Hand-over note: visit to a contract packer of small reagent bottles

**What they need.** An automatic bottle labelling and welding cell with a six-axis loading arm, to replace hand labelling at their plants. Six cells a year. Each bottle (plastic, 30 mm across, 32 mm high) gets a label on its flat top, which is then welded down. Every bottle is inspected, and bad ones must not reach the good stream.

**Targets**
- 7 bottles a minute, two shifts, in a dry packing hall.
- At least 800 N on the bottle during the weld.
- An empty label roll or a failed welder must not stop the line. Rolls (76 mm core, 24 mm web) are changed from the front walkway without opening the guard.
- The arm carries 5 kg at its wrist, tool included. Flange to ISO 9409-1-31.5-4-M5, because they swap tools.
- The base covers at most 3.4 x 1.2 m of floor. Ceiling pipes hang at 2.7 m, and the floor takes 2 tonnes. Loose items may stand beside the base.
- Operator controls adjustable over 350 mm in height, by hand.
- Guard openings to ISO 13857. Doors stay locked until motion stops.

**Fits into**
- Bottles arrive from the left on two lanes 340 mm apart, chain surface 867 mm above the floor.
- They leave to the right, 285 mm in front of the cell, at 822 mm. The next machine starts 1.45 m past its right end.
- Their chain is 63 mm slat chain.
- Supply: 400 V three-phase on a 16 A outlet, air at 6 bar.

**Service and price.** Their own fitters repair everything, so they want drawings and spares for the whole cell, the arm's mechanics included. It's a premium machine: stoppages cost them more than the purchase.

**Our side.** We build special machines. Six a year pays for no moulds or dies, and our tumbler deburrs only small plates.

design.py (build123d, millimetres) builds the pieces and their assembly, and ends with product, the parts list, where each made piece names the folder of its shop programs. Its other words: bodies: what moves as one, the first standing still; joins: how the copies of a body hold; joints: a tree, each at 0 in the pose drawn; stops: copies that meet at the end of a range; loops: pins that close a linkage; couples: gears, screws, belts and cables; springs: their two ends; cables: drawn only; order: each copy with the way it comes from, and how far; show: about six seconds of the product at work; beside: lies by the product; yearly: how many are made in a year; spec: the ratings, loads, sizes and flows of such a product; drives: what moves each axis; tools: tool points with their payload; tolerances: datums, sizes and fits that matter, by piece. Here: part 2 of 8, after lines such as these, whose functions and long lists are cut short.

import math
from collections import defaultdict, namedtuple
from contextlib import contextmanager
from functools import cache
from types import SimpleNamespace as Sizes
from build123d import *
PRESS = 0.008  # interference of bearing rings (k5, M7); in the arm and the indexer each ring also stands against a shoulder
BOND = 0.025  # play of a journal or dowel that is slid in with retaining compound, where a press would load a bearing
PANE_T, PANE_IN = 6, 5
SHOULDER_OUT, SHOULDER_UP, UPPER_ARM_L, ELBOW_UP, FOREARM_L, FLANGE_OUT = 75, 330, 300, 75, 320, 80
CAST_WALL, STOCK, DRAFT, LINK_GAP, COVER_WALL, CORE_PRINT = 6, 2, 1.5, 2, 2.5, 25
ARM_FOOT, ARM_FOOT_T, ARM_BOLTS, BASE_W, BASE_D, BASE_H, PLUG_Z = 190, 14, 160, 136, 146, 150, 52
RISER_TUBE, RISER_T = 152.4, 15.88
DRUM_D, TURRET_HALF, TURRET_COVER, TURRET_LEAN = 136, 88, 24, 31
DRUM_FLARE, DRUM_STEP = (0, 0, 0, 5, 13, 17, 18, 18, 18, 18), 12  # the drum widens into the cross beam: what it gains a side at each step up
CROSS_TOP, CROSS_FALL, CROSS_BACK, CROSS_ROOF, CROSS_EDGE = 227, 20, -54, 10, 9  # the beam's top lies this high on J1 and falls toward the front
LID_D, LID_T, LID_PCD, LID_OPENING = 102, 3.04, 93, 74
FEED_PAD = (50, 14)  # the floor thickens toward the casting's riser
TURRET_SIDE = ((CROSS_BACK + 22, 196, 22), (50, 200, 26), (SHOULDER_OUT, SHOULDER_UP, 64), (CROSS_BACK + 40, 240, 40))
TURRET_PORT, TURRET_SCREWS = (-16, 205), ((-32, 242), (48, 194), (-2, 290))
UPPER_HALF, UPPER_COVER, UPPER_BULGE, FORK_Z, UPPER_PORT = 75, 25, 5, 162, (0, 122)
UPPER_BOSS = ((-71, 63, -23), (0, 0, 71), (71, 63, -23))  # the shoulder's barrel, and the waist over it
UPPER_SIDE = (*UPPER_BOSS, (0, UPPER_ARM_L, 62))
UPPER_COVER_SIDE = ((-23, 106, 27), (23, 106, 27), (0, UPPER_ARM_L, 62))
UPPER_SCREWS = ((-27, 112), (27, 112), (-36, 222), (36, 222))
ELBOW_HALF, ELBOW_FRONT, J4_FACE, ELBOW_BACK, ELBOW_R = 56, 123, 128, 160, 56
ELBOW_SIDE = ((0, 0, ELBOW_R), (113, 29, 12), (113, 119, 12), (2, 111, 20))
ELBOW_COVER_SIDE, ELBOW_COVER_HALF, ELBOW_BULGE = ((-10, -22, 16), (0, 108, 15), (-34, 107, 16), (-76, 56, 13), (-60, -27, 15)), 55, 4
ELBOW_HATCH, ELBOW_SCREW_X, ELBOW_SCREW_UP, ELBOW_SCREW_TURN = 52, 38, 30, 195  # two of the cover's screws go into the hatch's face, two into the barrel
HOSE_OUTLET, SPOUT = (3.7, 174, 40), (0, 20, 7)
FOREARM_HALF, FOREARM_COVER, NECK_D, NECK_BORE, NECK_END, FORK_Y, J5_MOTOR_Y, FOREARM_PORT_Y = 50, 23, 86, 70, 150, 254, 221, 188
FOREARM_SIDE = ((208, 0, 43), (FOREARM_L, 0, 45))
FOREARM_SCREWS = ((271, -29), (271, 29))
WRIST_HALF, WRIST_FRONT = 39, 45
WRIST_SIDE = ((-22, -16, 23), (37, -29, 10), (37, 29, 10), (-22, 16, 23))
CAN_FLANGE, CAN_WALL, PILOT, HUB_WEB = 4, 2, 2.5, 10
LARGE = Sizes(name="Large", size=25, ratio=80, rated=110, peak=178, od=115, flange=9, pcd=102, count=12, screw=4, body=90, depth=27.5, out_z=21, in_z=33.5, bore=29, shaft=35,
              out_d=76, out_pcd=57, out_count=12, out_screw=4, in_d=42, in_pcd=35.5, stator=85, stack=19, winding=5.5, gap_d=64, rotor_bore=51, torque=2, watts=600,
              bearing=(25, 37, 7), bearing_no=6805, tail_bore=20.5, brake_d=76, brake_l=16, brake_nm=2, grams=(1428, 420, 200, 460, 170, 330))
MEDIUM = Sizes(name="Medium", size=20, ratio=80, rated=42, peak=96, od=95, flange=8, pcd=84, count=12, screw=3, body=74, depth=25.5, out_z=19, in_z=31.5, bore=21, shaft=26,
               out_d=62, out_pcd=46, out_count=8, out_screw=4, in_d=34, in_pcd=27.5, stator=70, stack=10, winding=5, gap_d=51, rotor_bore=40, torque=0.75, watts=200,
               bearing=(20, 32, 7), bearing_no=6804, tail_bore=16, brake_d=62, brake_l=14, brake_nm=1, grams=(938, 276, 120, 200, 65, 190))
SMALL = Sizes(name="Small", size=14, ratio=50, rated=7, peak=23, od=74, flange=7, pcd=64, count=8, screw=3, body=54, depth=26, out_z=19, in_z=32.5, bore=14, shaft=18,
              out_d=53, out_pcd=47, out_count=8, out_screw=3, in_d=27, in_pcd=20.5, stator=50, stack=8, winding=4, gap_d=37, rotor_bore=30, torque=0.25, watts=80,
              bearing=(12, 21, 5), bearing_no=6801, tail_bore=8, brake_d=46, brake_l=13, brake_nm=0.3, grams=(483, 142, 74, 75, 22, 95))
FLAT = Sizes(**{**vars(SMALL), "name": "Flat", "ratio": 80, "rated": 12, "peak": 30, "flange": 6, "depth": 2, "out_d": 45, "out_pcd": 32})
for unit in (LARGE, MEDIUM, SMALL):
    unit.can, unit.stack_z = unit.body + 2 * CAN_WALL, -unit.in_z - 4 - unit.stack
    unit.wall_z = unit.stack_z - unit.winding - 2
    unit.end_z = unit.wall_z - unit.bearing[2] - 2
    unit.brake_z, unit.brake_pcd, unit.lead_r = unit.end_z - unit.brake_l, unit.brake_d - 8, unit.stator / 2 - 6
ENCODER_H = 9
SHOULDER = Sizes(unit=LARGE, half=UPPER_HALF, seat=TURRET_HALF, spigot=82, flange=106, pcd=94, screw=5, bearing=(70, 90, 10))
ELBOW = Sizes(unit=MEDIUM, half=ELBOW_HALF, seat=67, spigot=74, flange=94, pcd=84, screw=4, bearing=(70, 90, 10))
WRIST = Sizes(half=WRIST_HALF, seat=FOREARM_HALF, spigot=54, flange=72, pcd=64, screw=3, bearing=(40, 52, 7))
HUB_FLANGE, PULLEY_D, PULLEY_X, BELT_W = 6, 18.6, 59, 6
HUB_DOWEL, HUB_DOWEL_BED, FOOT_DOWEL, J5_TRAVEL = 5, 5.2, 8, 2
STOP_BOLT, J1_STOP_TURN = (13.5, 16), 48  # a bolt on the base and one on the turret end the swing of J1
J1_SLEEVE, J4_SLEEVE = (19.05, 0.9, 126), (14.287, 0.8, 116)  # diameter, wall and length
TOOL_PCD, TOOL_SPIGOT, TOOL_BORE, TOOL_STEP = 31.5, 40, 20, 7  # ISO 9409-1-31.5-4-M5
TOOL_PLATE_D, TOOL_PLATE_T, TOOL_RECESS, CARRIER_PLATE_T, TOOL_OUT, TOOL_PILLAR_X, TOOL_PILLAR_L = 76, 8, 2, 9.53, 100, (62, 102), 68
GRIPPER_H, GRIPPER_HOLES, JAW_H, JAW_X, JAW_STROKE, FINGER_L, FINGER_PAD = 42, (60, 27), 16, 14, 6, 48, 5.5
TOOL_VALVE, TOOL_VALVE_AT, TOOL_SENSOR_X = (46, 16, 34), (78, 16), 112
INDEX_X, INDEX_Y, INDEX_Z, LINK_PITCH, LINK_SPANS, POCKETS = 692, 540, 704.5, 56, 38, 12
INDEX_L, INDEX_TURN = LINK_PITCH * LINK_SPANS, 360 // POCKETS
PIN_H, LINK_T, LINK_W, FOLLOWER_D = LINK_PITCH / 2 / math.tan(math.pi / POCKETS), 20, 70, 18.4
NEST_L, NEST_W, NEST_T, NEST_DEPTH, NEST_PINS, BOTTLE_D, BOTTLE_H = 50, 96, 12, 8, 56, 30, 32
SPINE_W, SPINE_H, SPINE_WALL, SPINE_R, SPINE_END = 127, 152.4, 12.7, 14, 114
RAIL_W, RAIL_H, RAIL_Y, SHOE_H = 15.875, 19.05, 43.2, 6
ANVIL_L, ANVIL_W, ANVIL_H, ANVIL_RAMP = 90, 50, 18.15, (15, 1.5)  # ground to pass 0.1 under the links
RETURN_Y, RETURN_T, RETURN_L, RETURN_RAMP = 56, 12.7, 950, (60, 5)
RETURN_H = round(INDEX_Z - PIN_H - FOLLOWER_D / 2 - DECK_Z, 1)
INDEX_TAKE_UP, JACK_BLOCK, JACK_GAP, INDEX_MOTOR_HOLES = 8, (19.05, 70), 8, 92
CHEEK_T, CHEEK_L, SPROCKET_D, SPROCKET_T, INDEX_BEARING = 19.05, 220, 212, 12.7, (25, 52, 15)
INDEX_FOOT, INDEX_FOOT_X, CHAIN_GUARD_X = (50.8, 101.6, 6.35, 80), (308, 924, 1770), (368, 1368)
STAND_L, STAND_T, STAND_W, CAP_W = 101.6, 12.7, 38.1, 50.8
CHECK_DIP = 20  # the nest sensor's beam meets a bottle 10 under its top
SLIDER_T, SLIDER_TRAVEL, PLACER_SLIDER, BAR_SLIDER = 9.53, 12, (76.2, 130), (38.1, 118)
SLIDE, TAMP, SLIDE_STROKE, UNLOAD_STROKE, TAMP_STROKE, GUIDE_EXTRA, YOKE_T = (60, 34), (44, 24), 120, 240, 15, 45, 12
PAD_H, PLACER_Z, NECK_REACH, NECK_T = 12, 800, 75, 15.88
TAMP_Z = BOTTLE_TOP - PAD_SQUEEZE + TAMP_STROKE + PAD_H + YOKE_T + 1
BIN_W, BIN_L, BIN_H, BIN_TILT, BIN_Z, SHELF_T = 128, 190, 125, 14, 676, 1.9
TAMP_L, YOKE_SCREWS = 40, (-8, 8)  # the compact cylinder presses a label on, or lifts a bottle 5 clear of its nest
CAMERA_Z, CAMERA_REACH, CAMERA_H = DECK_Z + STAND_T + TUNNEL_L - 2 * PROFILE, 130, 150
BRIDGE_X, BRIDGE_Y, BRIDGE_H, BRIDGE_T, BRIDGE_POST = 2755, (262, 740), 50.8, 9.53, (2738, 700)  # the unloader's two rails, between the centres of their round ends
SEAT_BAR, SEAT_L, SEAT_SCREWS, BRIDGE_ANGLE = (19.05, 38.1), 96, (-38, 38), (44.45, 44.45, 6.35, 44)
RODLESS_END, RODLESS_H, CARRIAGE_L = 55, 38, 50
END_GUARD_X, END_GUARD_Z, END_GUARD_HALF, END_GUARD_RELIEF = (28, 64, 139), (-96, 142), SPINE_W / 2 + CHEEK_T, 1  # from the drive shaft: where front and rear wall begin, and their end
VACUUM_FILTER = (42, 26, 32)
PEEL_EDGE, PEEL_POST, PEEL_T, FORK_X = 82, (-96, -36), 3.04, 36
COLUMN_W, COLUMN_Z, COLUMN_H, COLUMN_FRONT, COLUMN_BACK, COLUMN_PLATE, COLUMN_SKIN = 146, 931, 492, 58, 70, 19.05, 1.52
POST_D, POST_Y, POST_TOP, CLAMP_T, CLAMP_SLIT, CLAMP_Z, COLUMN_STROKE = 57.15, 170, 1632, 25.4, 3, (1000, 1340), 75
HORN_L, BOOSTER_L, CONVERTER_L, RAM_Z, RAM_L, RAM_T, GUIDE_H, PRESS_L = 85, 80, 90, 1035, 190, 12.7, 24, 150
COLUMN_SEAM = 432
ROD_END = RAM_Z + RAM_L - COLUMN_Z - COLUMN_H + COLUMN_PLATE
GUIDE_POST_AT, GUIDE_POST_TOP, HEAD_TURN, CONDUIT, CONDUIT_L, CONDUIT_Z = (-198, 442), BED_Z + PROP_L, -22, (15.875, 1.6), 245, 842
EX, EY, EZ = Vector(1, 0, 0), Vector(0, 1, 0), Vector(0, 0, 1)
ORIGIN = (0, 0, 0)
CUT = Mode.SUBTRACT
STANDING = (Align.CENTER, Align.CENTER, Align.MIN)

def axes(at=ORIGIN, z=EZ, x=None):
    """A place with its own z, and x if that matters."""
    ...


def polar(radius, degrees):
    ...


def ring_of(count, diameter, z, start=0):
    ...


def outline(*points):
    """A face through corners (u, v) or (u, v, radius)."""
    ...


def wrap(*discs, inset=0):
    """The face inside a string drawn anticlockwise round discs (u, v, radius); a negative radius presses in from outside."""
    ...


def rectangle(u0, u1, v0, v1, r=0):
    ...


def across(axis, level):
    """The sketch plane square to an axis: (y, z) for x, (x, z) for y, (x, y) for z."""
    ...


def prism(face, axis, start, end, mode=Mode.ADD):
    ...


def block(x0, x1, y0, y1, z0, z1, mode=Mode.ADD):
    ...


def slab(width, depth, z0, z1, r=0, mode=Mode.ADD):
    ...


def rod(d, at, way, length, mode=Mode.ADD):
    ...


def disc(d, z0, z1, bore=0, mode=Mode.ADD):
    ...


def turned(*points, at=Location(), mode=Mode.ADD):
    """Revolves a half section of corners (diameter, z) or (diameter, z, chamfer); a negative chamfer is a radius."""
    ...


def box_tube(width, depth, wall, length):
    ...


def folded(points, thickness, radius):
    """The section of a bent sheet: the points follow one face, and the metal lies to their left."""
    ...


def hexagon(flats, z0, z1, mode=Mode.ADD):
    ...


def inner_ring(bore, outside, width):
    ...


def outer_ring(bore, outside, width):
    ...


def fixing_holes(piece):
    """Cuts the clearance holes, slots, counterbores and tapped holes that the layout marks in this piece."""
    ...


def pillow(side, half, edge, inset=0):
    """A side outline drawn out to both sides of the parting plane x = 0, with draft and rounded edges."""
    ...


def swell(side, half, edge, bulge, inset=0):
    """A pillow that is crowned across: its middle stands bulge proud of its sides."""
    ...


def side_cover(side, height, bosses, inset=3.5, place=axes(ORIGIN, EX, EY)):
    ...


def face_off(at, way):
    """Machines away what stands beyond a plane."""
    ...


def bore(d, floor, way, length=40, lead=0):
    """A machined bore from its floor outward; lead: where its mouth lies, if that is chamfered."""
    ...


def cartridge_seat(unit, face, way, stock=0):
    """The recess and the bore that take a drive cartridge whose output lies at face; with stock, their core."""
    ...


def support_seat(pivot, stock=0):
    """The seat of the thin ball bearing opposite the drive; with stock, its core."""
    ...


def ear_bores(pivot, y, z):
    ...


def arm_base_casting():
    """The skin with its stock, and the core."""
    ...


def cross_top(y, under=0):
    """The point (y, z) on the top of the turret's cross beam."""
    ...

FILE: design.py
@cache
def turret_casting():
    floor, fork = BASE_H + CAN_FLANGE + LARGE.out_z + HUB_WEB + 1.5, UPPER_HALF + LINK_GAP
    with BuildPart() as drum:
        rings = [(Plane.XY.offset(BASE_H - 2 + DRUM_STEP * k), DRUM_D / 2 + more) for k, more in enumerate(DRUM_FLARE)]
        loft([plane * Face(Wire([Edge.make_spline([(u * half, v * DRUM_D / 2) for u, v, _ in ring_of(24, 2, 0, 90)], periodic=True, parameters=list(range(25)))])) for plane, half in rings])
        split(bisect_by=Plane(EZ * CROSS_TOP, z_dir=LID_UP), keep=Keep.BOTTOM)
        fillet(drum.faces().filter_by(GeomType.PLANE).sort_by(Axis.Z)[-1].edges(), CROSS_EDGE)
        prism(outline((-80, 0), (80, 0), (80, BASE_H + 1), (0, BASE_H - 1), (-80, BASE_H + 1)), "y", -80, 80, CUT)
    with BuildPart() as skin:
        add(pillow(TURRET_SIDE, TURRET_HALF + STOCK, 4))
        add(drum.part)
    with BuildPart() as gap:
        ledge, front = cross_top(CROSS_BACK - 3, 22), cross_top(90)
        prism(outline((-80, ledge[1]), ledge, (*cross_top(CROSS_BACK + 6), CROSS_EDGE), front, (160, front[1]), (160, 415), (-80, 415)), "x", -fork, fork)
        add(drum.part, mode=CUT)
    with BuildPart() as core:
        block(-fork - 2, fork + 2, CROSS_BACK + 9, 62, floor, 260)
        disc(DRUM_D - 16, floor, 260)
        split(bisect_by=Plane(EZ * (CROSS_TOP - CROSS_ROOF), z_dir=LID_UP), keep=Keep.BOTTOM)
        prism(outline((LID_OPENING / 2 + 3, floor - 1), (fork + 3, floor - 1), (fork + 3, floor + FEED_PAD[1]), (DRUM_D / 2 - 6, floor + FEED_PAD[1] / 2)), "y", -FEED_PAD[0] / 2, FEED_PAD[0] / 2, CUT)
        disc(LID_OPENING, floor, 260)
        disc(LARGE.od, BASE_H - CORE_PRINT, floor - 16)
        add(gap.part)
    return skin.part, core.part


@cache
def upper_arm_casting():
    with BuildPart() as skin:
        add(swell(UPPER_SIDE, UPPER_HALF + STOCK, 2.5, UPPER_BULGE))
        for way in (1, -1):
            loft([across("x", way * x) * wrap((0, 200, 20), (0, UPPER_ARM_L, 46), inset=k) for x, k in ((ELBOW.seat + 1.5, 2), (UPPER_HALF + 3, 0))], ruled=True, mode=CUT)
    with BuildPart() as core:
        add(swell((*UPPER_BOSS, (33, FORK_Z - 25, 19), (-33, FORK_Z - 25, 19)), UPPER_HALF - 7, 4, UPPER_BULGE - 1, CAST_WALL))
        rod(136, (UPPER_HALF - LARGE.out_z - CAN_FLANGE - 10, 0, 0), EX, 40, CUT)
        rod(102, (13 - UPPER_HALF, 0, 0), -EX, 20, CUT)
        cartridge_seat(LARGE, (UPPER_HALF, 0, 0), EX, STOCK)
        support_seat(SHOULDER, STOCK)
        prism(outline((-80, FORK_Z - 12), (0, FORK_Z, 200), (80, FORK_Z - 12), (80, 380), (-80, 380)), "x", -ELBOW_HALF - LINK_GAP, ELBOW_HALF + LINK_GAP)
    return skin.part, core.part


ELBOW_HATCH_PLACE = Location(ORIGIN, (ELBOW_BACK - 90, 0, 0)) * Location((0, ELBOW_HATCH, ELBOW_R - 2))
ELBOW_BOSSES = [place for x in (-ELBOW_SCREW_X, ELBOW_SCREW_X) for place in (
    ELBOW_HATCH_PLACE * Location((x, ELBOW_SCREW_UP, 0)), Location(ORIGIN, (ELBOW_SCREW_TURN - 90, 0, 0)) * Location((x, 0, ELBOW_R - ELBOW_SCREW_X * math.tan(math.radians(DRAFT)))))]
LID_UP = Vector(0, *polar(1, 90 - CROSS_FALL))
LID_PLACE = axes(EZ * CROSS_TOP - LID_UP * LID_T, LID_UP)


@cache
def elbow_casting():
    skin = pillow(ELBOW_SIDE, ELBOW_HALF + STOCK, 7)
    with BuildPart() as core:
        add(pillow(((0, 0, ELBOW_R - 1), (85, 29, 14), (85, 118, 14), (3, 112, 20)), ELBOW_HALF - 6, 4, CAST_WALL + 1))
        rod(108, (ELBOW_HALF - MEDIUM.out_z - CAN_FLANGE - 10, 0, 0), EX, 40, CUT)
        rod(100, (13 - ELBOW_HALF, 0, 0), -EX, 20, CUT)
        rod(MEDIUM.can + 4, (0, 38, ELBOW_UP), EY, 54)
        cartridge_seat(MEDIUM, (ELBOW_HALF, 0, 0), EX, STOCK)
        cartridge_seat(MEDIUM, (0, J4_FACE, ELBOW_UP), EY, STOCK)
        support_seat(ELBOW, STOCK)
    return skin, core.part


@cache
def forearm_casting():
    with BuildPart() as skin:
        add(pillow(FOREARM_SIDE, FOREARM_HALF + STOCK, 4))
        turned((0, J4_FACE - 5), (NECK_D, J4_FACE - 3.5), (NECK_D, 160, -60), (76, 205), (0, 205), at=axes(ORIGIN, EY))
    with BuildPart() as core:
        add(pillow(((208, 0, 43), (FORK_Y - 14, -29, 14), (FORK_Y - 14, 29, 14)), FOREARM_HALF - 7, 4, CAST_WALL))
        turned((0, J4_FACE - CORE_PRINT), (NECK_BORE - 4, J4_FACE - CORE_PRINT), (NECK_BORE - 4, 160), (62, 200), (0, 200), at=axes(ORIGIN, EY))
        block(-WRIST_HALF - LINK_GAP, WRIST_HALF + LINK_GAP, FORK_Y, FOREARM_L + 65, -65, 65)
    return skin.part, core.part


@cache
def wrist_casting():
    skin = pillow(WRIST_SIDE, WRIST_HALF + STOCK, 7)
    with BuildPart() as core:
        turned((0, -37), (50, -37, -3), (61, -16, -10), (61, WRIST_FRONT - 10), (SMALL.can - 4, WRIST_FRONT - 10), (SMALL.can - 4, WRIST_FRONT + 40), (0, WRIST_FRONT + 40), at=axes(ORIGIN, EY, EZ))
        rod(WRIST.bearing[1] - 5, (-15, 0, 0), -EX, WRIST_HALF + CORE_PRINT - 15)
    return skin, core.part


def cast_and_faced(casting, half):
    add(casting[0])
    add(casting[1], mode=CUT)
    for way in (EX, -EX):
        face_off(way * half, way)


def reducer_housing(u):
    boss = max(u.body, u.out_d + 5)
    turned((u.shaft + 0.9, -u.depth), (u.body, -u.depth, 0.8), (u.body, 0), (u.od, 0), (u.od, u.flange), (boss, u.flange), (boss, u.out_z - 4, 0.8),
           (u.out_d + 0.2, u.out_z - 4), (u.out_d + 0.2, 2), (u.shaft + 0.9, 2))


def reducer_output(u):
    turned((u.shaft + 0.2, 2.1), (u.out_d, 2.1), (u.out_d, u.out_z, 0.5), (u.shaft + 0.2, u.out_z))


def drive_hub(pivot):
    """Joins a reducer's output, on z = 0, to the ear beside it."""
    u, seat = pivot.unit, pivot.seat - pivot.half
    turned((u.out_d, -PILOT, 0.3), (pivot.spigot - 0.03, -PILOT, 0.5), (pivot.spigot - 0.03, seat), (pivot.flange, seat), (pivot.flange, seat + HUB_FLANGE, 0.5),
           (u.out_pcd + 11, seat + HUB_FLANGE, 0.5), (u.out_pcd + 11, HUB_WEB), (25, HUB_WEB), (25, 0), (u.out_d, 0))


def trunnion(pivot):
    """The hollow journal that passes the harness; z = 0 is the side of the inner link."""
    (journal, _, width), seat = pivot.bearing, pivot.seat - pivot.half
    turned((journal - 6, -width, 0.5), (journal - BOND, -width, 0.5), (journal - BOND, 0.5), (pivot.spigot - 0.03, 0.5, 0.5), (pivot.spigot - 0.03, seat), (pivot.flange, seat),
           (pivot.flange, seat + HUB_FLANGE, 0.5), (journal - 6, seat + HUB_FLANGE, 1))


def make_riser_plate():
    with BuildPart() as part:
        slab(220, 220, 0, RISER_T, 8)
        disc(40, 0, RISER_T, mode=CUT)
        fixing_holes("Riser plate")
    return part.part


def make_riser_tube():
    with BuildPart() as part:
        box_tube(RISER_TUBE, RISER_TUBE, 6.35, LENGTH["Riser tube"])
    return part.part


def make_arm_base():
    with BuildPart() as part:
        skin, core = arm_base_casting()
        add(skin)
        add(core, mode=CUT)
        face_off(ORIGIN, -EZ)
        face_off((0, 0, BASE_H), EZ)
        bore(LARGE.can, (0, 0, BASE_H - 11), EZ, lead=11)
        bore(62, (0, 3 - BASE_D / 2, PLUG_Z), -EY)
        bore(34, (0, 20 - BASE_D / 2, PLUG_Z), -EY)
        fixing_holes("Arm base")
    return part.part


def make_turret():
    with BuildPart() as part:
        face = BASE_H + CAN_FLANGE + LARGE.out_z
        cast_and_faced(turret_casting(), TURRET_HALF)
        face_off((0, 0, BASE_H + LINK_GAP), -EZ)
        bore(LARGE.od + 4, (0, 0, face - PILOT), -EZ)
        bore(LARGE.out_d, (0, 0, face), -EZ, lead=PILOT)
        bore(J1_SLEEVE[0] + 0.05, (0, 0, face - 1), EZ, 15)
        bore(68, (0, 0, face + HUB_WEB), EZ, 5)
        bore(LID_D + 1, LID_PLACE.position, LID_UP, 8)
        ear_bores(SHOULDER, SHOULDER_OUT, SHOULDER_UP)
        bore(26, (-UPPER_HALF, *TURRET_PORT), -EX)
        fixing_holes("Turret")
    return part.part


def make_upper_arm():
    with BuildPart() as part:
        cast_and_faced(upper_arm_casting(), UPPER_HALF)
        cartridge_seat(LARGE, (UPPER_HALF, 0, 0), EX)
        support_seat(SHOULDER)
        for way in (EX, -EX):
            bore(ELBOW.flange + 2, way * ELBOW.seat + EZ * UPPER_ARM_L, way)
        ear_bores(ELBOW, 0, UPPER_ARM_L)
        bore(32, (10 - UPPER_HALF, *UPPER_PORT), -EX)
        fixing_holes("Upper arm")
    return part.part


def make_elbow_casing():
    with BuildPart() as part:
        cast_and_faced(elbow_casting(), ELBOW_HALF)
        face_off((0, ELBOW_FRONT, 0), EY)
        cartridge_seat(MEDIUM, (ELBOW_HALF, 0, 0), EX)
        cartridge_seat(MEDIUM, (0, J4_FACE, ELBOW_UP), EY)
        support_seat(ELBOW)
        back = Vector(0, *polar(1, ELBOW_BACK))
        face_off(ELBOW_HATCH_PLACE.position, back)
        bore(44, carried(ELBOW_HATCH_PLACE, (0, 6, -10)), back)
        fixing_holes("Elbow casing")
    return part.part


def make_forearm():
    with BuildPart() as part:
        cast_and_faced(forearm_casting(), FOREARM_HALF)
        face_off((0, J4_FACE - 2, 0), -EY)
        bore(NECK_BORE, (0, NECK_END, 0), -EY, lead=NECK_END - J4_FACE + 2)
        ear_bores(WRIST, FOREARM_L, 0)
        bore(50 + J5_TRAVEL, (FOREARM_HALF - 12, J5_MOTOR_Y, 0), EX)
        bore(22, (9 - FOREARM_HALF, FOREARM_PORT_Y, 0), -EX)
        fixing_holes("Forearm")
    return part.part


def make_wrist_housing():
    with BuildPart() as part:
        cast_and_faced(wrist_casting(), WRIST_HALF)
        face_off((0, WRIST_FRONT, 0), EY)
        bore(SMALL.can, (0, WRIST_FRONT - 11, 0), EY, lead=11)
        bore(WRIST.bearing[1] - PRESS, (WRIST.bearing[2] - WRIST_HALF, 0, 0), -EX, lead=WRIST.bearing[2])
        bore(FLAT.out_d, (WRIST_HALF - 2, 0, 0), EX, lead=2)
        bore(42, (WRIST_HALF - 6, 0, 0), -EX, 20)
        fixing_holes("Wrist housing")
    return part.part


def make_right_turret_cover():
    with BuildPart() as part:
        side_cover(TURRET_SIDE, TURRET_COVER, TURRET_SCREWS, place=Rot(TURRET_LEAN, 0, 0) * axes(ORIGIN, EX, EY))
        fixing_holes("Right turret cover")
    return part.part


def make_left_turret_cover():
    with BuildPart() as part:
        side_cover(TURRET_SIDE, TURRET_COVER, TURRET_SCREWS, place=Rot(TURRET_LEAN, 0, 0) * axes(ORIGIN, EX, EY))
        mirror(about=Plane.YZ, mode=Mode.REPLACE)
        fixing_holes("Left turret cover")
    return part.part


def make_upper_arm_cover():
    with BuildPart() as part:
        side_cover(UPPER_COVER_SIDE, UPPER_COVER, UPPER_SCREWS, UPPER_BULGE + 2)
        fixing_holes("Upper arm cover")
    return part.part


def make_forearm_cover():
    with BuildPart() as part:
        side_cover(FOREARM_SIDE, FOREARM_COVER, FOREARM_SCREWS, 2)
        fixing_holes("Forearm cover")
    return part.part


def make_elbow_cover():
    """A long wedge over the whole back of the elbow, from under its barrel to its top."""
    with BuildPart() as part:
        with BuildPart(mode=Mode.PRIVATE) as room:
            add(swell(ELBOW_COVER_SIDE, ELBOW_COVER_HALF - COVER_WALL, 6 - COVER_WALL, ELBOW_BULGE, COVER_WALL))
            with Locations(*ELBOW_BOSSES):
                Cylinder(7, 80, mode=CUT)
        add(swell(ELBOW_COVER_SIDE, ELBOW_COVER_HALF, 6, ELBOW_BULGE))
        add(room.part, mode=CUT)
        barrel, less = 2 * ELBOW_R + 0.06, 120 * math.tan(math.radians(DRAFT))
        turned((0, -60), (barrel - less, -60), (barrel, 0), (barrel - less, 60), (0, 60), at=axes(ORIGIN, EX), mode=CUT)
        with Locations(ELBOW_HATCH_PLACE * Location((0, -ELBOW_HATCH, 0))):
            Box(120, 150, 60, align=(Align.CENTER, Align.MIN, Align.MAX), mode=CUT)
        fixing_holes("Elbow cover")
    return part.part


def make_turret_lid():
    with BuildPart() as part:
        disc(102, 0, 3.04)
        fixing_holes("Turret lid")
    return part.part


def make_large_reducer_housing():
    with BuildPart() as part:
        reducer_housing(LARGE)
        fixing_holes("Large reducer housing")
    return part.part


def make_medium_reducer_housing():
    with BuildPart() as part:
        reducer_housing(MEDIUM)
        fixing_holes("Medium reducer housing")
    return part.part


def make_small_reducer_housing():
    with BuildPart() as part:
        reducer_housing(SMALL)
        fixing_holes("Small reducer housing")
    return part.part


def make_large_reducer_output():
    with BuildPart() as part:
        reducer_output(LARGE)
        fixing_holes("Large reducer output")
    return part.part


def make_medium_reducer_output():
    with BuildPart() as part:
        reducer_output(MEDIUM)
        fixing_holes("Medium reducer output")
    return part.part


def make_small_reducer_output():
    with BuildPart() as part:
        reducer_output(SMALL)
        fixing_holes("Small reducer output")
    return part.part


def make_large_wave_generator():
    with BuildPart() as part:
        wave_generator(LARGE)
        fixing_holes("Large wave generator")
    return part.part


def make_medium_wave_generator():
    with BuildPart() as part:
        wave_generator(MEDIUM)
        fixing_holes("Medium wave generator")
    return part.part


def make_small_wave_generator():
    with BuildPart() as part:
        wave_generator(SMALL)
        fixing_holes("Small wave generator")
    return part.part


def make_large_motor_can():
    with BuildPart() as part:
        motor_can(LARGE)
        fixing_holes("Large motor can")
    return part.part


def make_medium_motor_can():
    with BuildPart() as part:
        motor_can(MEDIUM)
        fixing_holes("Medium motor can")
    return part.part


def make_small_motor_can():
    with BuildPart() as part:
        motor_can(SMALL)
        fixing_holes("Small motor can")
    return part.part


def make_large_rotor_shaft():
    with BuildPart() as part:
        rotor_shaft(LARGE)
        fixing_holes("Large rotor shaft")
    return part.part


def make_medium_rotor_shaft():
    with BuildPart() as part:
        rotor_shaft(MEDIUM)
        fixing_holes("Medium rotor shaft")
    return part.part


def make_small_rotor_shaft():
    with BuildPart() as part:
        rotor_shaft(SMALL)
        fixing_holes("Small rotor shaft")
    return part.part


def make_large_servo_stator():
    with BuildPart() as part:
        servo_stator(LARGE)
    return part.part


def make_medium_servo_stator():
    with BuildPart() as part:
        servo_stator(MEDIUM)
    return part.part


def make_small_servo_stator():
    with BuildPart() as part:
        servo_stator(SMALL)
    return part.part


def make_large_servo_rotor():
    with BuildPart() as part:
        disc(LARGE.gap_d - 1.2, LARGE.stack_z, LARGE.stack_z + LARGE.stack, LARGE.rotor_bore)
    return part.part


def make_medium_servo_rotor():
    with BuildPart() as part:
        disc(MEDIUM.gap_d - 1.2, MEDIUM.stack_z, MEDIUM.stack_z + MEDIUM.stack, MEDIUM.rotor_bore)
    return part.part


def make_small_servo_rotor():
    with BuildPart() as part:
        disc(SMALL.gap_d - 1.2, SMALL.stack_z, SMALL.stack_z + SMALL.stack, SMALL.rotor_bore)
    return part.part


def make_large_tail_bearing_inner():
    with BuildPart() as part:
        inner_ring(*LARGE.bearing)
    return part.part


def make_medium_tail_bearing_inner():
    with BuildPart() as part:
        inner_ring(*MEDIUM.bearing)
    return part.part


def make_small_tail_bearing_inner():
    with BuildPart() as part:
        inner_ring(*SMALL.bearing)
    return part.part


def make_large_tail_bearing_outer():
    with BuildPart() as part:
        outer_ring(*LARGE.bearing)
    return part.part


def make_medium_tail_bearing_outer():
    with BuildPart() as part:
        outer_ring(*MEDIUM.bearing)
    return part.part


def make_small_tail_bearing_outer():
    with BuildPart() as part:
        outer_ring(*SMALL.bearing)
    return part.part


def make_large_brake_body():
    with BuildPart() as part:
        brake_body(LARGE)
        fixing_holes("Large brake body")
    return part.part


def make_medium_brake_body():
    with BuildPart() as part:
        brake_body(MEDIUM)
        fixing_holes("Medium brake body")
    return part.part


def make_small_brake_body():
    with BuildPart() as part:
        brake_body(SMALL)
        fixing_holes("Small brake body")
    return part.part


def make_large_brake_disc():
    with BuildPart() as part:
        brake_disc(LARGE)
    return part.part


def make_medium_brake_disc():
    with BuildPart() as part:
        brake_disc(MEDIUM)
    return part.part


def make_small_brake_disc():
    with BuildPart() as part:
        brake_disc(SMALL)
    return part.part


def make_large_encoder_ring():
    with BuildPart() as part:
        disc(LARGE.bearing[0] + 10, LARGE.brake_z - 5, LARGE.brake_z - 1, LARGE.bearing[0] + PRESS + 0.03)
    return part.part


def make_medium_encoder_ring():
    with BuildPart() as part:
        disc(MEDIUM.bearing[0] + 10, MEDIUM.brake_z - 5, MEDIUM.brake_z - 1, MEDIUM.bearing[0] + PRESS + 0.03)
    return part.part


def make_small_encoder_ring():
    with BuildPart() as part:
        disc(SMALL.bearing[0] + 10, SMALL.brake_z - 5, SMALL.brake_z - 1, SMALL.bearing[0] + PRESS + 0.03)
    return part.part


def make_large_encoder_board():
    with BuildPart() as part:
        encoder_board(LARGE)
        fixing_holes("Large encoder board")
    return part.part


def make_medium_encoder_board():
    with BuildPart() as part:
        encoder_board(MEDIUM)
        fixing_holes("Medium encoder board")
    return part.part


def make_small_encoder_board():
    with BuildPart() as part:
        encoder_board(SMALL)
        fixing_holes("Small encoder board")
    return part.part


def make_motor_connector():
    with BuildPart() as part:
        block(-5, 0, -12, 14, -7, 0)
        block(-1, 0, 5.5, 8, -7, 0, CUT)
    return part.part


def reducer_name(u):
    return f"strain wave reducer, high-torque {'flat' if u is FLAT else 'hollow'} unit {u.size} with crossed roller bearing and lip seal, {u.ratio} to 1, {u.rated} N m"


def servo_name(u):
    return f"frameless AC servo motor {u.stator} x {u.stack}, 200 V, {u.torque} N m and {u.watts} W at 3000 rpm, three times that torque at peak, 6000 rpm at most"


def brake_name(u):
    return f"spring-applied hollow-shaft brake {u.brake_nm} N m, 24 V"


def encoder_name(u):
    return f"absolute magnetic encoder, ring and reader board with a screened lead, bore {u.bearing[0]}, 18 bit, battery-backed"


def wave_generator(u):
    turned((u.bore, -u.in_z), (u.in_d, -u.in_z), (u.in_d, -u.depth - 0.1), (u.shaft, -u.depth - 0.1), (u.shaft, u.out_z - 1), (u.bore, u.out_z - 1))


def motor_can(u):
    seat, lip = u.bearing[1], u.wall_z - u.bearing[2]
    turned((u.body, 0, 0.5), (u.od, 0, 0.3), (u.od, -CAN_FLANGE), (u.can - 0.04, -CAN_FLANGE), (u.can - 0.04, u.end_z, 1), (seat - 3, u.end_z), (seat - 3, lip), (seat - PRESS, lip), (seat - PRESS, u.wall_z, 0.3),
           (u.stator - 3, u.wall_z), (u.stator - 3, u.stack_z), (u.stator + 0.04, u.stack_z), (u.stator + 0.04, -u.depth - 0.5, 0.5), (u.body, -u.depth - 0.5))
    rod(6, (u.lead_r, 0, u.end_z), EZ, u.wall_z - u.end_z, CUT)


def rotor_shaft(u):
    """Carries the magnets, the tail bearing, the brake disc on two flats, and the encoder ring."""
    tail, collar, end = u.bearing[0] + PRESS, min(u.bearing[0] + 3, u.in_pcd - 6.5), u.brake_z - 5
    turned((u.in_d, 2 - u.in_z, 0.3), (u.rotor_bore - 0.04, 2 - u.in_z, 0.3), (u.rotor_bore - 0.04, u.stack_z, 0.5), (collar, u.stack_z), (collar, u.wall_z), (tail, u.wall_z), (tail, end, 0.3),
           (u.tail_bore, end), (u.tail_bore, -u.in_z), (u.in_d, -u.in_z))
    for side in (-1, 1):
        block(-tail, tail, side * (tail / 2 - 0.8), side * tail, end, u.end_z - 1, CUT)


def servo_stator(u):
    disc(u.stator, u.stack_z, u.stack_z + u.stack, u.gap_d)
    disc(u.stator - 4, u.stack_z - u.winding, u.stack_z + u.stack + u.winding, u.gap_d + 1)


def brake_body(u):
    """Friction plate, armature and coil in one case, with a channel for the motor's leads."""
    disc(u.brake_d, u.brake_z, u.end_z, u.bearing[0] + 2)
    disc(u.brake_d - 14, u.end_z - 6.1, u.end_z - 1.9, mode=CUT)
    block(u.lead_r - 2.5, u.brake_d, -3, 3, u.brake_z, u.end_z, CUT)


def brake_disc(u):
    tail = u.bearing[0] + PRESS
    disc(u.brake_d - 15, u.end_z - 6, u.end_z - 2, tail + 0.04)
    for side in (-1, 1):
        block(-6, 6, side * (tail / 2 - 0.78), side * (tail / 2 + 1), u.end_z - 6, u.end_z - 2)


def encoder_board(u):
    back = u.brake_z - ENCODER_H
    prism(wrap(*[(x, y, 4) for x, y, _ in ring_of(3, u.brake_pcd, 0, 60)]), "z", back, back + 1.6)
    disc(u.bearing[0] + 14, back, back + 1.6)
    disc(u.tail_bore + 1, back, back + 2, mode=CUT)
    for at in ring_of(3, u.brake_pcd, back, 60):
        rod(6, at, EZ, ENCODER_H)


def make_flat_reducer_housing():
    with BuildPart() as part:
        reducer_housing(FLAT)
        fixing_holes("Flat reducer housing")
    return part.part


def make_flat_reducer_output():
    with BuildPart() as part:
        reducer_output(FLAT)
        fixing_holes("Flat reducer output")
    return part.part


def make_flat_wave_generator():
    with BuildPart() as part:
        turned((0, -12), (8, -12, 0.4), (8, -3), (FLAT.shaft, -3), (FLAT.shaft, FLAT.out_z - 1), (0, FLAT.out_z - 1))
        block(3.5, 5, -4, 4, -12, -3, CUT)
    return part.part


def make_wrist_servo_stator():
    with BuildPart() as part:
        prism(rectangle(-20, 20, -20, 20, 8), "z", -70, 0)
        turned((0, -88), (36, -88, -4), (36, -70), (0, -70))
        disc(22, 0, 2.5)
        disc(22.2, -44.1, -7.9, mode=CUT)
        disc(8.2, -80, 3, mode=CUT)
        fixing_holes("Wrist servo stator")
    return part.part


def make_wrist_servo_rotor():
    with BuildPart() as part:
        turned((0, -79), (8, -79), (8, -44), (22, -44), (22, -8), (8, -8), (8, 18, 0.4), (0, 18))
        block(3.5, 5, -4, 4, 9, 18, CUT)
    return part.part


def make_wrist_servo_plate():
    with BuildPart() as part:
        disc(72, 0, 3.04, 22.2)
        fixing_holes("Wrist servo plate")
    return part.part


def make_wrist_pulley():
    """Both go on their shafts with the belt round them, while the servo is slid forward."""
    with BuildPart() as part:
        turned((8.02, 0), (23, 0), (23, 1), (PULLEY_D, 1), (PULLEY_D, 8), (23, 8), (23, 9), (8.02, 9))
        block(3.5, 5, -3, 3, 0, 9)
        fixing_holes("Wrist pulley")
    return part.part


def make_wrist_belt():
    with BuildPart() as part:
        belt((J5_MOTOR_Y, 0, PULLEY_D / 2), (FOREARM_L, 0, PULLEY_D / 2), 1.4, BELT_W)
    return part.part


def belt(first, second, thickness, width):
    prism(wrap(first, second, inset=-thickness), "z", -width / 2, width / 2)
    prism(wrap(first, second), "z", -width / 2, width / 2, CUT)


WRIST_SERVO = "AC servo motor 40 square, 200 V 100 W, 0.32 N m, 6000 rpm, with 24 V brake and absolute encoder"
GRIPPER = "parallel gripper: air cylinder of bore 20 with rack and pinion, 6 a jaw, with position switches"


def make_shoulder_hub():
    with BuildPart() as part:
        drive_hub(SHOULDER)
        fixing_holes("Shoulder hub")
    return part.part


def make_elbow_hub():
    with BuildPart() as part:
        drive_hub(ELBOW)
        fixing_holes("Elbow hub")
    return part.part


def make_shoulder_trunnion():
    with BuildPart() as part:
        trunnion(SHOULDER)
        fixing_holes("Shoulder trunnion")
    return part.part


def make_elbow_trunnion():
    with BuildPart() as part:
        trunnion(ELBOW)
        fixing_holes("Elbow trunnion")
    return part.part


def make_wrist_trunnion():
    with BuildPart() as part:
        trunnion(WRIST)
        fixing_holes("Wrist trunnion")
    return part.part


def make_support_bearing_inner():
    with BuildPart() as part:
        inner_ring(*SHOULDER.bearing)
    return part.part


def make_support_bearing_outer():
    with BuildPart() as part:
        outer_ring(*SHOULDER.bearing)
    return part.part


def make_wrist_bearing_inner():
    with BuildPart() as part:
        inner_ring(*WRIST.bearing)
    return part.part


def make_wrist_bearing_outer():
    with BuildPart() as part:
        outer_ring(*WRIST.bearing)
    return part.part


def make_forearm_hub():
    with BuildPart() as part:
        top = NECK_END - J4_FACE
        turned((MEDIUM.out_d, -PILOT, 0.3), (NECK_BORE - 0.02, -PILOT, 0.3), (NECK_BORE - 0.02, top, 0.5), (55, top, 0.5), (55, HUB_WEB), (J4_SLEEVE[0] + 0.03, HUB_WEB), (J4_SLEEVE[0] + 0.03, 0), (MEDIUM.out_d, 0))
        fixing_holes("Forearm hub")
    return part.part


def make_base_cable_sleeve():
    with BuildPart() as part:
        disc(J1_SLEEVE[0], -J1_SLEEVE[2], 0, J1_SLEEVE[0] - 2 * J1_SLEEVE[1])
    return part.part


def make_forearm_cable_sleeve():
    with BuildPart() as part:
        disc(J4_SLEEVE[0], -J4_SLEEVE[2], 0, J4_SLEEVE[0] - 2 * J4_SLEEVE[1])
    return part.part


def make_arm_connector():
    with BuildPart() as part:
        turned((0, -12), (33, -12), (33, 0), (58, 0), (58, 4, 1), (36, 4), (36, 16, 1), (0, 16))
        fixing_holes("Arm connector")
    return part.part


def make_stop_bolt():
    with BuildPart() as part:
        d, high = STOP_BOLT
        turned((0, -8), (8, -8, 0.6), (8, 0), (d, 0), (d, high, 1), (0, high))
        hexagon(5, high - 5, high, CUT)
    return part.part

def make_tool_flange():
    """ISO 9409-1-31.5-4-M5."""
    with BuildPart() as part:
        turned((SMALL.out_d, -PILOT, 0.3), (SMALL.out_d + 4, -PILOT, 0.3), (SMALL.out_d + 4, TOOL_STEP, 0.5), (TOOL_SPIGOT, TOOL_STEP), (TOOL_SPIGOT, 12, 0.3), (TOOL_BORE, 12, 0.3), (TOOL_BORE, 0), (SMALL.out_d, 0))
        fixing_holes("Tool flange")
    return part.part


def make_tool_plate():
    with BuildPart() as part:
        prism(wrap((0, 0, TOOL_PLATE_D / 2), (TOOL_OUT - 12, 0, 26)), "z", -TOOL_RECESS, TOOL_PLATE_T)
        disc(TOOL_SPIGOT + 0.03, -TOOL_RECESS, 0, mode=CUT)  # ISO 9409-1-31.5-4-M5
        fixing_holes("Tool plate")
    return part.part


def make_tool_pillar():
    with BuildPart() as part:
        disc(12.7, 0, TOOL_PILLAR_L)
        fixing_holes("Tool pillar")
    return part.part


def make_gripper_carrier():
    with BuildPart() as part:
        block(TOOL_PILLAR_X[0] - 10, TOOL_OUT + 40, -STAND_W / 2, STAND_W / 2, -CARRIER_PLATE_T, 0)
        fixing_holes("Gripper carrier")
    return part.part


def make_gripper_valve():
    with BuildPart() as part:
        slab(*TOOL_VALVE[:2], 0, TOOL_VALVE[2], 2)
        rod(11, (-14, TOOL_VALVE[1] / 2, 10), EY, 8)
        fixing_holes("Gripper valve")
    return part.part


def make_tool_sensor():
    """It looks down past the gripper: is there a bottle to pick, and is the nest empty?"""
    with BuildPart() as part:
        prism(outline((0, 0), (0, -12, 2), (48, -40, 3), (48, 0)), "y", -10, 10)
        rod(12, (39, 0, 0), EZ, 2)
        fixing_holes("Tool sensor")
    return part.part


def make_hose_elbow():
    with BuildPart() as part:
        turned((0, -8), (10, -8, 0.7), (10, 0), (16, 0), (16, 13, -3), (0, 13))
        rod(11, SPOUT, -EY, SPOUT[1])
    return part.part


def make_gripper_body():
    with BuildPart() as part:
        slab(74, 36, 0, GRIPPER_H, 4)
        slab(74, 18.1, GRIPPER_H - 10.05, GRIPPER_H - 3.95, mode=CUT)
        slab(74, 14.1, GRIPPER_H - 5, GRIPPER_H, mode=CUT)
        for x in (-8, 8):
            rod(8, (x, 18, 16), EY, 8)
        fixing_holes("Gripper body")
    return part.part


def make_gripper_jaw():
    with BuildPart() as part:
        block(0, 8, -7, 7, -4, JAW_H)
        block(0, 14, -9, 9, -10, -4)
        block(-22, 0, 0.2, 9, -10, -4)
        fixing_holes("Gripper jaw")
    return part.part


def make_gripper_finger():
    with BuildPart() as part:
        prism(outline((0, 0), (6, 0), (6, FINGER_L, 3), (-FINGER_PAD, FINGER_L), (-FINGER_PAD, JAW_H + 11), (0, JAW_H, 4)), "y", -8, 8)
        fixing_holes("Gripper finger")
    return part.part


def link_stations():
    """Where along the chain each link lies, and how far it has turned."""
    upper = [(k * LINK_PITCH, 0) for k in range(LINK_SPANS)] + [(INDEX_L, turn) for turn in range(0, 180, INDEX_TURN)]
    return upper + [(INDEX_L - x, turn + 180) for x, turn in upper]


def chain_outline(flats):
    ends = [polar(flats / math.cos(math.pi / POCKETS), turn + INDEX_TURN / 2 - 90) for turn in range(0, 360, INDEX_TURN)]
    return outline(*[(x + INDEX_L * (x > 0), z) for x, z in ends])


def link_places():
    """The outer face of each link, once round the chain."""
    return [Location((x, 0, 0), (0, turn, 0)) * Location((0, 0, PIN_H + LINK_T / 2)) for x, turn in link_stations()]


def flanged_shaft(stub):
    half, end, seat = SPINE_W / 2, SPINE_W / 2 + INDEX_BEARING[2], INDEX_BEARING[0] + PRESS
    turned((0, -end), (seat, -end, 1), (seat, -half), (31.96, -half, 1), (31.96, SPROCKET_T / 2), (68, SPROCKET_T / 2, 0.5), (68, 20, 0.5), (32, 20), (32, half, 1), (seat, half), (seat, end + stub, 1), (0, end + stub))


def index_cheek():
    prism(outline((-60, -SPINE_H / 2, 40), (CHEEK_L, -SPINE_H / 2), (CHEEK_L, SPINE_H / 2), (-60, SPINE_H / 2, 40)), "z", 0, CHEEK_T)
    disc(INDEX_BEARING[1] - 6, 0, CHEEK_T, mode=CUT)
    bore(INDEX_BEARING[1] - PRESS, (0, 0, INDEX_BEARING[2]), -EZ, lead=INDEX_BEARING[2])


def guided_body(size, stroke, extra=GUIDE_EXTRA):
    """A twin-rod air cylinder whose rods leave toward -z."""
    slab(*size, 0, stroke + extra, 3)
    for x in (-0.3 * size[0], 0.3 * size[0]):
        rod(0.35 * size[1] + 0.1, (x, 0, 0), EZ, stroke + extra - 4, CUT)


def guided_rods(size, stroke, extra=GUIDE_EXTRA):
    slab(size[0] - 2, size[1] - 2, -1 - YOKE_T, -1, 3)
    for x in (-0.3 * size[0], 0.3 * size[0]):
        rod(0.35 * size[1], (x, 0, -1), EZ, stroke + extra - 3)


def carriage_tongue(play=0):
    half = [(3 + play, 1), (3 + play, play - 4), (6 + play, play - 4), (6 + play, -14 - play)]
    return outline(*[(side * x, RODLESS_H / 2 + z) for side in (-1, 1) for x, z in half[::-side]])


def slider(width, height):
    prism(rectangle(-width / 2, width / 2, -height, 0, 3), "z", 0, SLIDER_T)


def pulley(d, shaft):
    turned((shaft + 0.03, 0), (d + 5, 0), (d + 5, 1), (d, 1), (d, 11), (d + 5, 11), (d + 5, 12), (shaft + 0.03, 12))
    block(shaft / 2 - 0.5, shaft / 2 + 1, -3, 3, 0, 12)


def coil_spring(spring):
    disc(spring.outer, 0, spring.fitted, spring.outer - 2 * spring.wire)


SLIDE_NAME = "twin-rod guided air cylinder, bore 16, stroke {}, with shock absorbers and end switches"
RODLESS_NAME = f"rodless air cylinder with slide guide, bore 12, stroke {UNLOAD_STROKE}, with cushions and end switches"
INDEX_DRIVE = "servo gear motor 750 W with 40 to 1 planetary gearbox, brake, absolute encoder and clamp hub"
PRESS_NAME, GUIDE_NAME = "air cylinder, bore 50, stroke 75, cushioned, with end switches", "profile rail 15, tapped from below, with two blocks, 330 long"
STEPPER, REWINDER = "stepper motor NEMA 23 with a tapped flange, 1.2 N m, 2.8 A, with encoder", "DC gear motor 24 V 15 W with slip clutch and encoder, 0.6 N m"


def make_index_spine():
    with BuildPart() as part:
        slab(SPINE_W, SPINE_H, 0, LENGTH["Index spine"], SPINE_R)
        slab(SPINE_W - 2 * SPINE_WALL, SPINE_H - 2 * SPINE_WALL, 0, LENGTH["Index spine"], SPINE_R - SPINE_WALL, CUT)
        fixing_holes("Index spine")
    return part.part


def make_follower_rail():
    with BuildPart() as part:
        slab(RAIL_W, RAIL_H, 0, LENGTH["Follower rail"])
        fixing_holes("Follower rail")
    return part.part


def make_return_rail():
    """Carries the outer followers of the lower run; its ramp faces the sprocket."""
    with BuildPart() as part:
        half, (long, fall) = RETURN_L / 2, RETURN_RAMP
        prism(outline((-half, 0), (half, 0), (half, RETURN_H), (long - half, RETURN_H), (-half, RETURN_H - fall)), "z", -RETURN_T / 2, RETURN_T / 2)
        fixing_holes("Return rail")
    return part.part


def make_anvil():
    with BuildPart() as part:
        half, (long, fall) = ANVIL_L / 2, ANVIL_RAMP
        prism(outline((-half, 0), (half, 0), (half, ANVIL_H - fall), (half - long, ANVIL_H), (long - half, ANVIL_H), (-half, ANVIL_H - fall)), "y", -ANVIL_W / 2, ANVIL_W / 2)
        fixing_holes("Anvil")
    return part.part


def make_index_foot():
    with BuildPart() as part:
        wide, high, wall, long = INDEX_FOOT
        prism(outline((0, 0), (wide, 0), (wide, wall), (wall, wall), (wall, high), (0, high)), "z", -long / 2, long / 2)
        fixing_holes("Index foot")
    return part.part


def make_chain_guard():
    with BuildPart() as part:
        prism(outline((0, 0), (31.75, 0), (31.75, 3.175), (3.175, 3.175), (3.175, 31.75), (0, 31.75)), "z", 0, LENGTH["Chain guard"])
        fixing_holes("Chain guard")
    return part.part


def make_index_cheek():
    with BuildPart() as part:
        index_cheek()
        fixing_holes("Index cheek")
    return part.part


def make_jack_block():
    with BuildPart() as part:
        slab(*JACK_BLOCK, 0, CHEEK_T)
        fixing_holes("Jack block")
    return part.part


def make_end_guard():
    """One clear sheet: front, rear and top are bent hot from the end wall."""
    with BuildPart() as part:
        (front, back, end), (low, high), half, bend = END_GUARD_X, END_GUARD_Z, END_GUARD_HALF + PANE_T, 2 * PANE_T + END_GUARD_RELIEF
        prism(folded([(front, -half), (end, -half), (end, half), (back, half)], PANE_T, PANE_T), "z", low, high - bend)
        prism(folded([(end, low), (end, high), (front, high)], PANE_T, PANE_T), "y", bend - half, half - bend)
        fixing_holes("End guard")
    return part.part


def make_index_shaft():
    with BuildPart() as part:
        flanged_shaft(35)  # the flats take the motor on the drive shaft, and a spanner on the idler shaft
        for side in (-1, 1):
            block(-13, 13, side * 10.5, side * 13, SPINE_W / 2 + CHEEK_T + 3, 120, CUT)
        fixing_holes("Index shaft")
    return part.part


def make_index_sprocket():
    with BuildPart() as part:
        disc(SPROCKET_D, -SPROCKET_T / 2, SPROCKET_T / 2)
        with PolarLocations(math.hypot(PIN_H, LINK_PITCH / 2), POCKETS, INDEX_TURN / 2):
            Hole(FOLLOWER_D / 2)
        Hole(16)
        fixing_holes("Index sprocket")
    return part.part


def make_link_chain():
    with BuildPart() as part:
        pins = [carried(place, (LINK_PITCH / 2, 0, -LINK_T / 2)) for place in link_places()]
        prism(chain_outline(PIN_H + LINK_T / 2), "y", -LINK_W / 2, LINK_W / 2)
        prism(chain_outline(PIN_H - LINK_T / 2), "y", -LINK_W / 2, LINK_W / 2, CUT)
        prism(chain_outline(PIN_H + 6), "y", -7, 7, CUT)
        shoes, track = Face(chain_outline(PIN_H).outer_wire(), [chain_outline(PIN_H - LINK_T / 2 - SHOE_H).outer_wire()]), RAIL_Y - RAIL_W / 2 - 0.1
        for side in (-1, 1):  # side shoes, which run between the rails
            prism(shoes, "y", side * (track - SHOE_H), side * track)
        with Locations(*[axes(pin, EY) for pin in pins]):
            Cylinder(FOLLOWER_D / 2, 2 * RETURN_Y + 10)
        with Locations(*link_places()), Locations((0, -NEST_PINS / 2), (0, NEST_PINS / 2)):
            Cylinder(2.98, 6, align=STANDING)
        fixing_holes("Link chain")
    return part.part


def make_nest():
    with BuildPart() as part:
        slab(NEST_L, NEST_W, 0, NEST_T, 4)
        bore(BOTTLE_D + 0.4, (0, 0, NEST_T - NEST_DEPTH), EZ, lead=NEST_DEPTH)
        for side in (-1, 1):
            rod(6, (0, side * NEST_PINS / 2, 0), EZ, NEST_T, CUT)
        fixing_holes("Nest")
    return part.part


def make_index_gear_motor():
    with BuildPart() as part:
        slab(116, 116, 0, 14, 10)
        disc(104, 14, 125)
        slab(80, 80, 125, 265, 10)
        disc(60, 265, 285)
        disc(50.2, 0, 100.1, mode=CUT)
        fixing_holes("Index gear motor")
    return part.part


def make_index_gear_motor_hub():
    with BuildPart() as part:
        disc(50, 4, 100)
        prism(rectangle(-12.6, 12.6, -10.5, 10.5, 3), "z", 4, 33, CUT)
    return part.part


def make_stand_foot():
    with BuildPart() as part:
        slab(STAND_L, STAND_W, 0, STAND_T, 3)
        fixing_holes("Stand foot")
    return part.part


def make_stand_cap():
    with BuildPart() as part:
        slab(STAND_L, CAP_W, 0, STAND_T)
        fixing_holes("Stand cap")
    return part.part


def make_placer_slider():
    with BuildPart() as part:
        slider(*PLACER_SLIDER)
        fixing_holes("Placer slider")
    return part.part


def make_bar_slider():
    with BuildPart() as part:
        slider(*BAR_SLIDER)
        rod(CONDUIT[0] + BOND, (0, -BAR_SLIDER[0] / 2, 0), EZ, SLIDER_T, CUT)
        fixing_holes("Bar slider")
    return part.part


def make_cross_slide():
    with BuildPart() as part:
        guided_body(SLIDE, SLIDE_STROKE)
        fixing_holes("Cross slide")
    return part.part


def make_cross_slide_rods():
    with BuildPart() as part:
        guided_rods(SLIDE, SLIDE_STROKE)
        fixing_holes("Cross slide rods")
    return part.part


def make_unload_rail():
    with BuildPart() as part:
        prism(wrap(*[(y - INDEX_Y, 0, BRIDGE_H / 2) for y in BRIDGE_Y]), "z", -BRIDGE_T / 2, BRIDGE_T / 2)
        fixing_holes("Unload rail")
    return part.part


def make_unload_seat():
    with BuildPart() as part:
        slab(SEAT_BAR[0], SEAT_L, 0, SEAT_BAR[1])
        fixing_holes("Unload seat")
    return part.part


def make_rodless_cylinder():
    with BuildPart() as part:
        block(-SEAT_BAR[0] / 2, SEAT_BAR[0] / 2, -UNLOAD_STROKE - RODLESS_END, RODLESS_END, -RODLESS_H / 2, RODLESS_H / 2)
        prism(carriage_tongue(0.05), "y", -UNLOAD_STROKE - CARRIAGE_L / 2, CARRIAGE_L / 2, CUT)
        fixing_holes("Rodless cylinder")
    return part.part


def make_rodless_carriage():
    with BuildPart() as part:
        slab(SEAT_BAR[0] - 1, CARRIAGE_L, RODLESS_H / 2 + 0.5, BRIDGE_H / 2 + 1)
        prism(carriage_tongue(), "y", -CARRIAGE_L / 2, CARRIAGE_L / 2)
        fixing_holes("Rodless carriage")
    return part.part


def make_unload_bracket():
    with BuildPart() as part:
        wide, high, wall, long = BRIDGE_ANGLE
        prism(outline((0, 0), (wide, 0), (wide, wall), (wall, wall), (wall, high), (0, high)), "z", -long / 2, long / 2)
        fixing_holes("Unload bracket")
    return part.part


def make_tamp_cylinder():
    with BuildPart() as part:
        guided_body(TAMP, TAMP_STROKE, TAMP_L - TAMP_STROKE)
        fixing_holes("Tamp cylinder")
    return part.part


def make_tamp_cylinder_rods():
    with BuildPart() as part:
        guided_rods(TAMP, TAMP_STROKE, TAMP_L - TAMP_STROKE)
        rod(5, (0, 0, -4.5), EX, TAMP[0] / 2 + 6)
        rod(2.5, (0, 0, -4.5), EX, TAMP[0] / 2 + 6, CUT)
        fixing_holes("Tamp cylinder rods")
    return part.part


def make_vacuum_foot():
    with BuildPart() as part:
        turned((2, 7), (5, 7), (5, 0), (20, 0), (26, -PAD_H), (21, -PAD_H), (16, 3 - PAD_H), (2, 3 - PAD_H))
    return part.part


def make_label_pad():
    with BuildPart() as part:
        turned((2, 7), (5, 7), (5, 0), (26, 0), (26, -PAD_H, 0.5), (1.2, -PAD_H), (1.2, -5), (19, -5), (19, -3), (2, -3))
        for at in ring_of(6, 16, -PAD_H):
            rod(1.2, at, EZ, PAD_H - 4, CUT)
    return part.part


def make_vacuum_filter():
    with BuildPart() as part:
        slab(*VACUUM_FILTER[1:], 0, VACUUM_FILTER[0], 4)
        fixing_holes("Vacuum filter")
    return part.part


def make_placer_neck():
    with BuildPart() as part:
        top = TAMP_Z + TAMP_L - 2 - PLACER_Z
        prism(outline((0, -17), (20, -17), (20, top - 42, 15), (NECK_REACH, top - 42), (NECK_REACH, top), (0, top, 25)), "x", -NECK_T / 2, NECK_T / 2)
        fixing_holes("Placer neck")
    return part.part


def make_peel_plate():
    with BuildPart() as part:
        prism(outline((-22, 0), (PEEL_EDGE - PEEL_T / math.tan(math.radians(25)), 0), (PEEL_EDGE, PEEL_T), (-22, PEEL_T)), "y", PEEL_POST[1] - 20, 16)
        prism(rectangle(-40, 48, -16, 40, 5), "z", 0, PEEL_T, CUT)
        fixing_holes("Peel plate")
    return part.part


def make_reject_bin():
    with BuildPart() as part:
        prism(outline((0, 0), (0, BIN_H), (45 - BIN_L, BIN_H, 10), (-BIN_L, 58), (-BIN_L, 0, 8)), "x", -BIN_W / 2, BIN_W / 2)
        prism(rectangle(3 - BIN_W / 2, BIN_W / 2 - 3, 3 - BIN_L, -3, 6), "z", 3, BIN_H, CUT)
    return part.part


def make_bin_shelf():
    with BuildPart() as part:
        down, up = Vector(polar(BIN_L + 6, 180 + BIN_TILT)), Vector(polar(14, 90 + BIN_TILT))
        prism(folded([(0, 95), (0, 0), tuple(down)[:2], tuple(down + up)[:2]], SHELF_T, 2.5), "x", -35, 35)
        fixing_holes("Bin shelf")
    return part.part


def make_camera_arm():
    with BuildPart() as part:
        prism(wrap((0, 0, 32), (0, CAMERA_REACH, 20)), "z", 0, 6.35)
        disc(24, 0, 6.35, mode=CUT)
        fixing_holes("Camera arm")
    return part.part


def make_camera():
    with BuildPart() as part:
        slab(30, 52, 0, 4, 3)
        disc(22, -6, 0)
        disc(27, 4, 40)
        slab(30, 30, 40, CAMERA_H - 20, 3)
        disc(14, CAMERA_H - 20, CAMERA_H)
        fixing_holes("Camera")
    return part.part


def make_ring_light():
    with BuildPart() as part:
        turned((38, -14), (90, -14, 2), (90, 0, 2), (30, 0))
        fixing_holes("Ring light")
    return part.part


def make_nest_sensor():
    with BuildPart() as part:
        slab(48, 48, 0, 30, 4)
        rod(18, (0, -18, 17), (0, *polar(1, 180 + CHECK_DIP)), 32)
        fixing_holes("Nest sensor")
    return part.part


def make_sensor_knob():
    with BuildPart() as part:
        turned((0, -46), (8, -46, 0.6), (8, 0), (16, 0), (16, 30), (72, 40, -4), (72, 54, -6), (0, 58))
        turned((0, 50), (12, 50), (16, 92, -4), (0, 92), at=Location((26, 0, 0)))
    return part.part


def make_clamp_lever():
    with BuildPart() as part:
        turned((0, -20), (5, -20, 0.4), (5, 0), (22, 0), (22, 34, 3), (0, 34))
        prism(wrap((0, 0, 9), (68, 0, 8)), "z", 20, 32)
    return part.part


def make_column_foot():
    with BuildPart() as part:
        slab(150, 120, 0, CLAMP_T, 8)
        bore(POST_D + 0.1, (0, 0, CLAMP_T - 4), EZ, lead=4)
        fixing_holes("Column foot")
    return part.part


def make_column_post():
    with BuildPart() as part:
        disc(POST_D, 0, LENGTH["Column post"])
        fixing_holes("Column post")
    return part.part


def make_column_clamp():
    with BuildPart() as part:
        back = COLUMN_BACK + COLUMN_PLATE - POST_Y
        prism(outline((-55, back), (55, back), (55, 24, 20), (25, 24, 6), (25, 52, 4), (-25, 52, 4), (-25, 24, 6), (-55, 24, 20)), "z", 0, CLAMP_T)
        disc(POST_D + 0.04, 0, CLAMP_T, mode=CUT)
        block(-CLAMP_SLIT / 2, CLAMP_SLIT / 2, 0, 70, 0, CLAMP_T, CUT)
        fixing_holes("Column clamp")
    return part.part


def make_column_back():
    with BuildPart() as part:
        block(-COLUMN_W / 2, COLUMN_W / 2, 0, COLUMN_PLATE, 0, COLUMN_H)
        fixing_holes("Column back")
    return part.part


def make_column_head():
    with BuildPart() as part:
        prism(outline((-COLUMN_W / 2, -COLUMN_FRONT, 4), (COLUMN_W / 2, -COLUMN_FRONT, 4), (COLUMN_W / 2, COLUMN_BACK), (-COLUMN_W / 2, COLUMN_BACK)), "z", -COLUMN_PLATE, 0)
        rod(22, (52, 40, 0), -EZ, COLUMN_PLATE, CUT)
        fixing_holes("Column head")
    return part.part


def column_skin(low, high):
    back = COLUMN_BACK + COLUMN_PLATE
    prism(folded([(COLUMN_W / 2, back), (COLUMN_W / 2, -COLUMN_FRONT), (-COLUMN_W / 2, -COLUMN_FRONT), (-COLUMN_W / 2, back)], COLUMN_SKIN, 2), "z", low, high)


def make_column_cover():
    with BuildPart() as part:
        column_skin(0, COLUMN_SEAM - 1)
        fixing_holes("Column cover")
    return part.part


def make_column_top_cover():
    with BuildPart() as part:
        column_skin(COLUMN_SEAM, COLUMN_H)
        fixing_holes("Column top cover")
    return part.part


def make_press_cylinder():
    with BuildPart() as part:
        slab(64, 64, -PRESS_L, 0, 7)
        disc(50.1, 25 - PRESS_L, -25, mode=CUT)
        disc(20.1, -PRESS_L, -25, mode=CUT)
        fixing_holes("Press cylinder")
    return part.part


def make_press_piston():
    with BuildPart() as part:
        turned((0, ROD_END - 18), (16, ROD_END - 18, 1), (16, ROD_END), (20, ROD_END), (20, -50), (50, -50), (50, -25), (0, -25))
    return part.part


def make_ram_rail():
    with BuildPart() as part:
        prism(outline((-7.5, 0), (-7.5, -6), (-6, -8), (-7.5, -10), (-7.5, -13), (7.5, -13), (7.5, -10), (6, -8), (7.5, -6), (7.5, 0)), "z", 0, 330)
        fixing_holes("Ram rail")
    return part.part
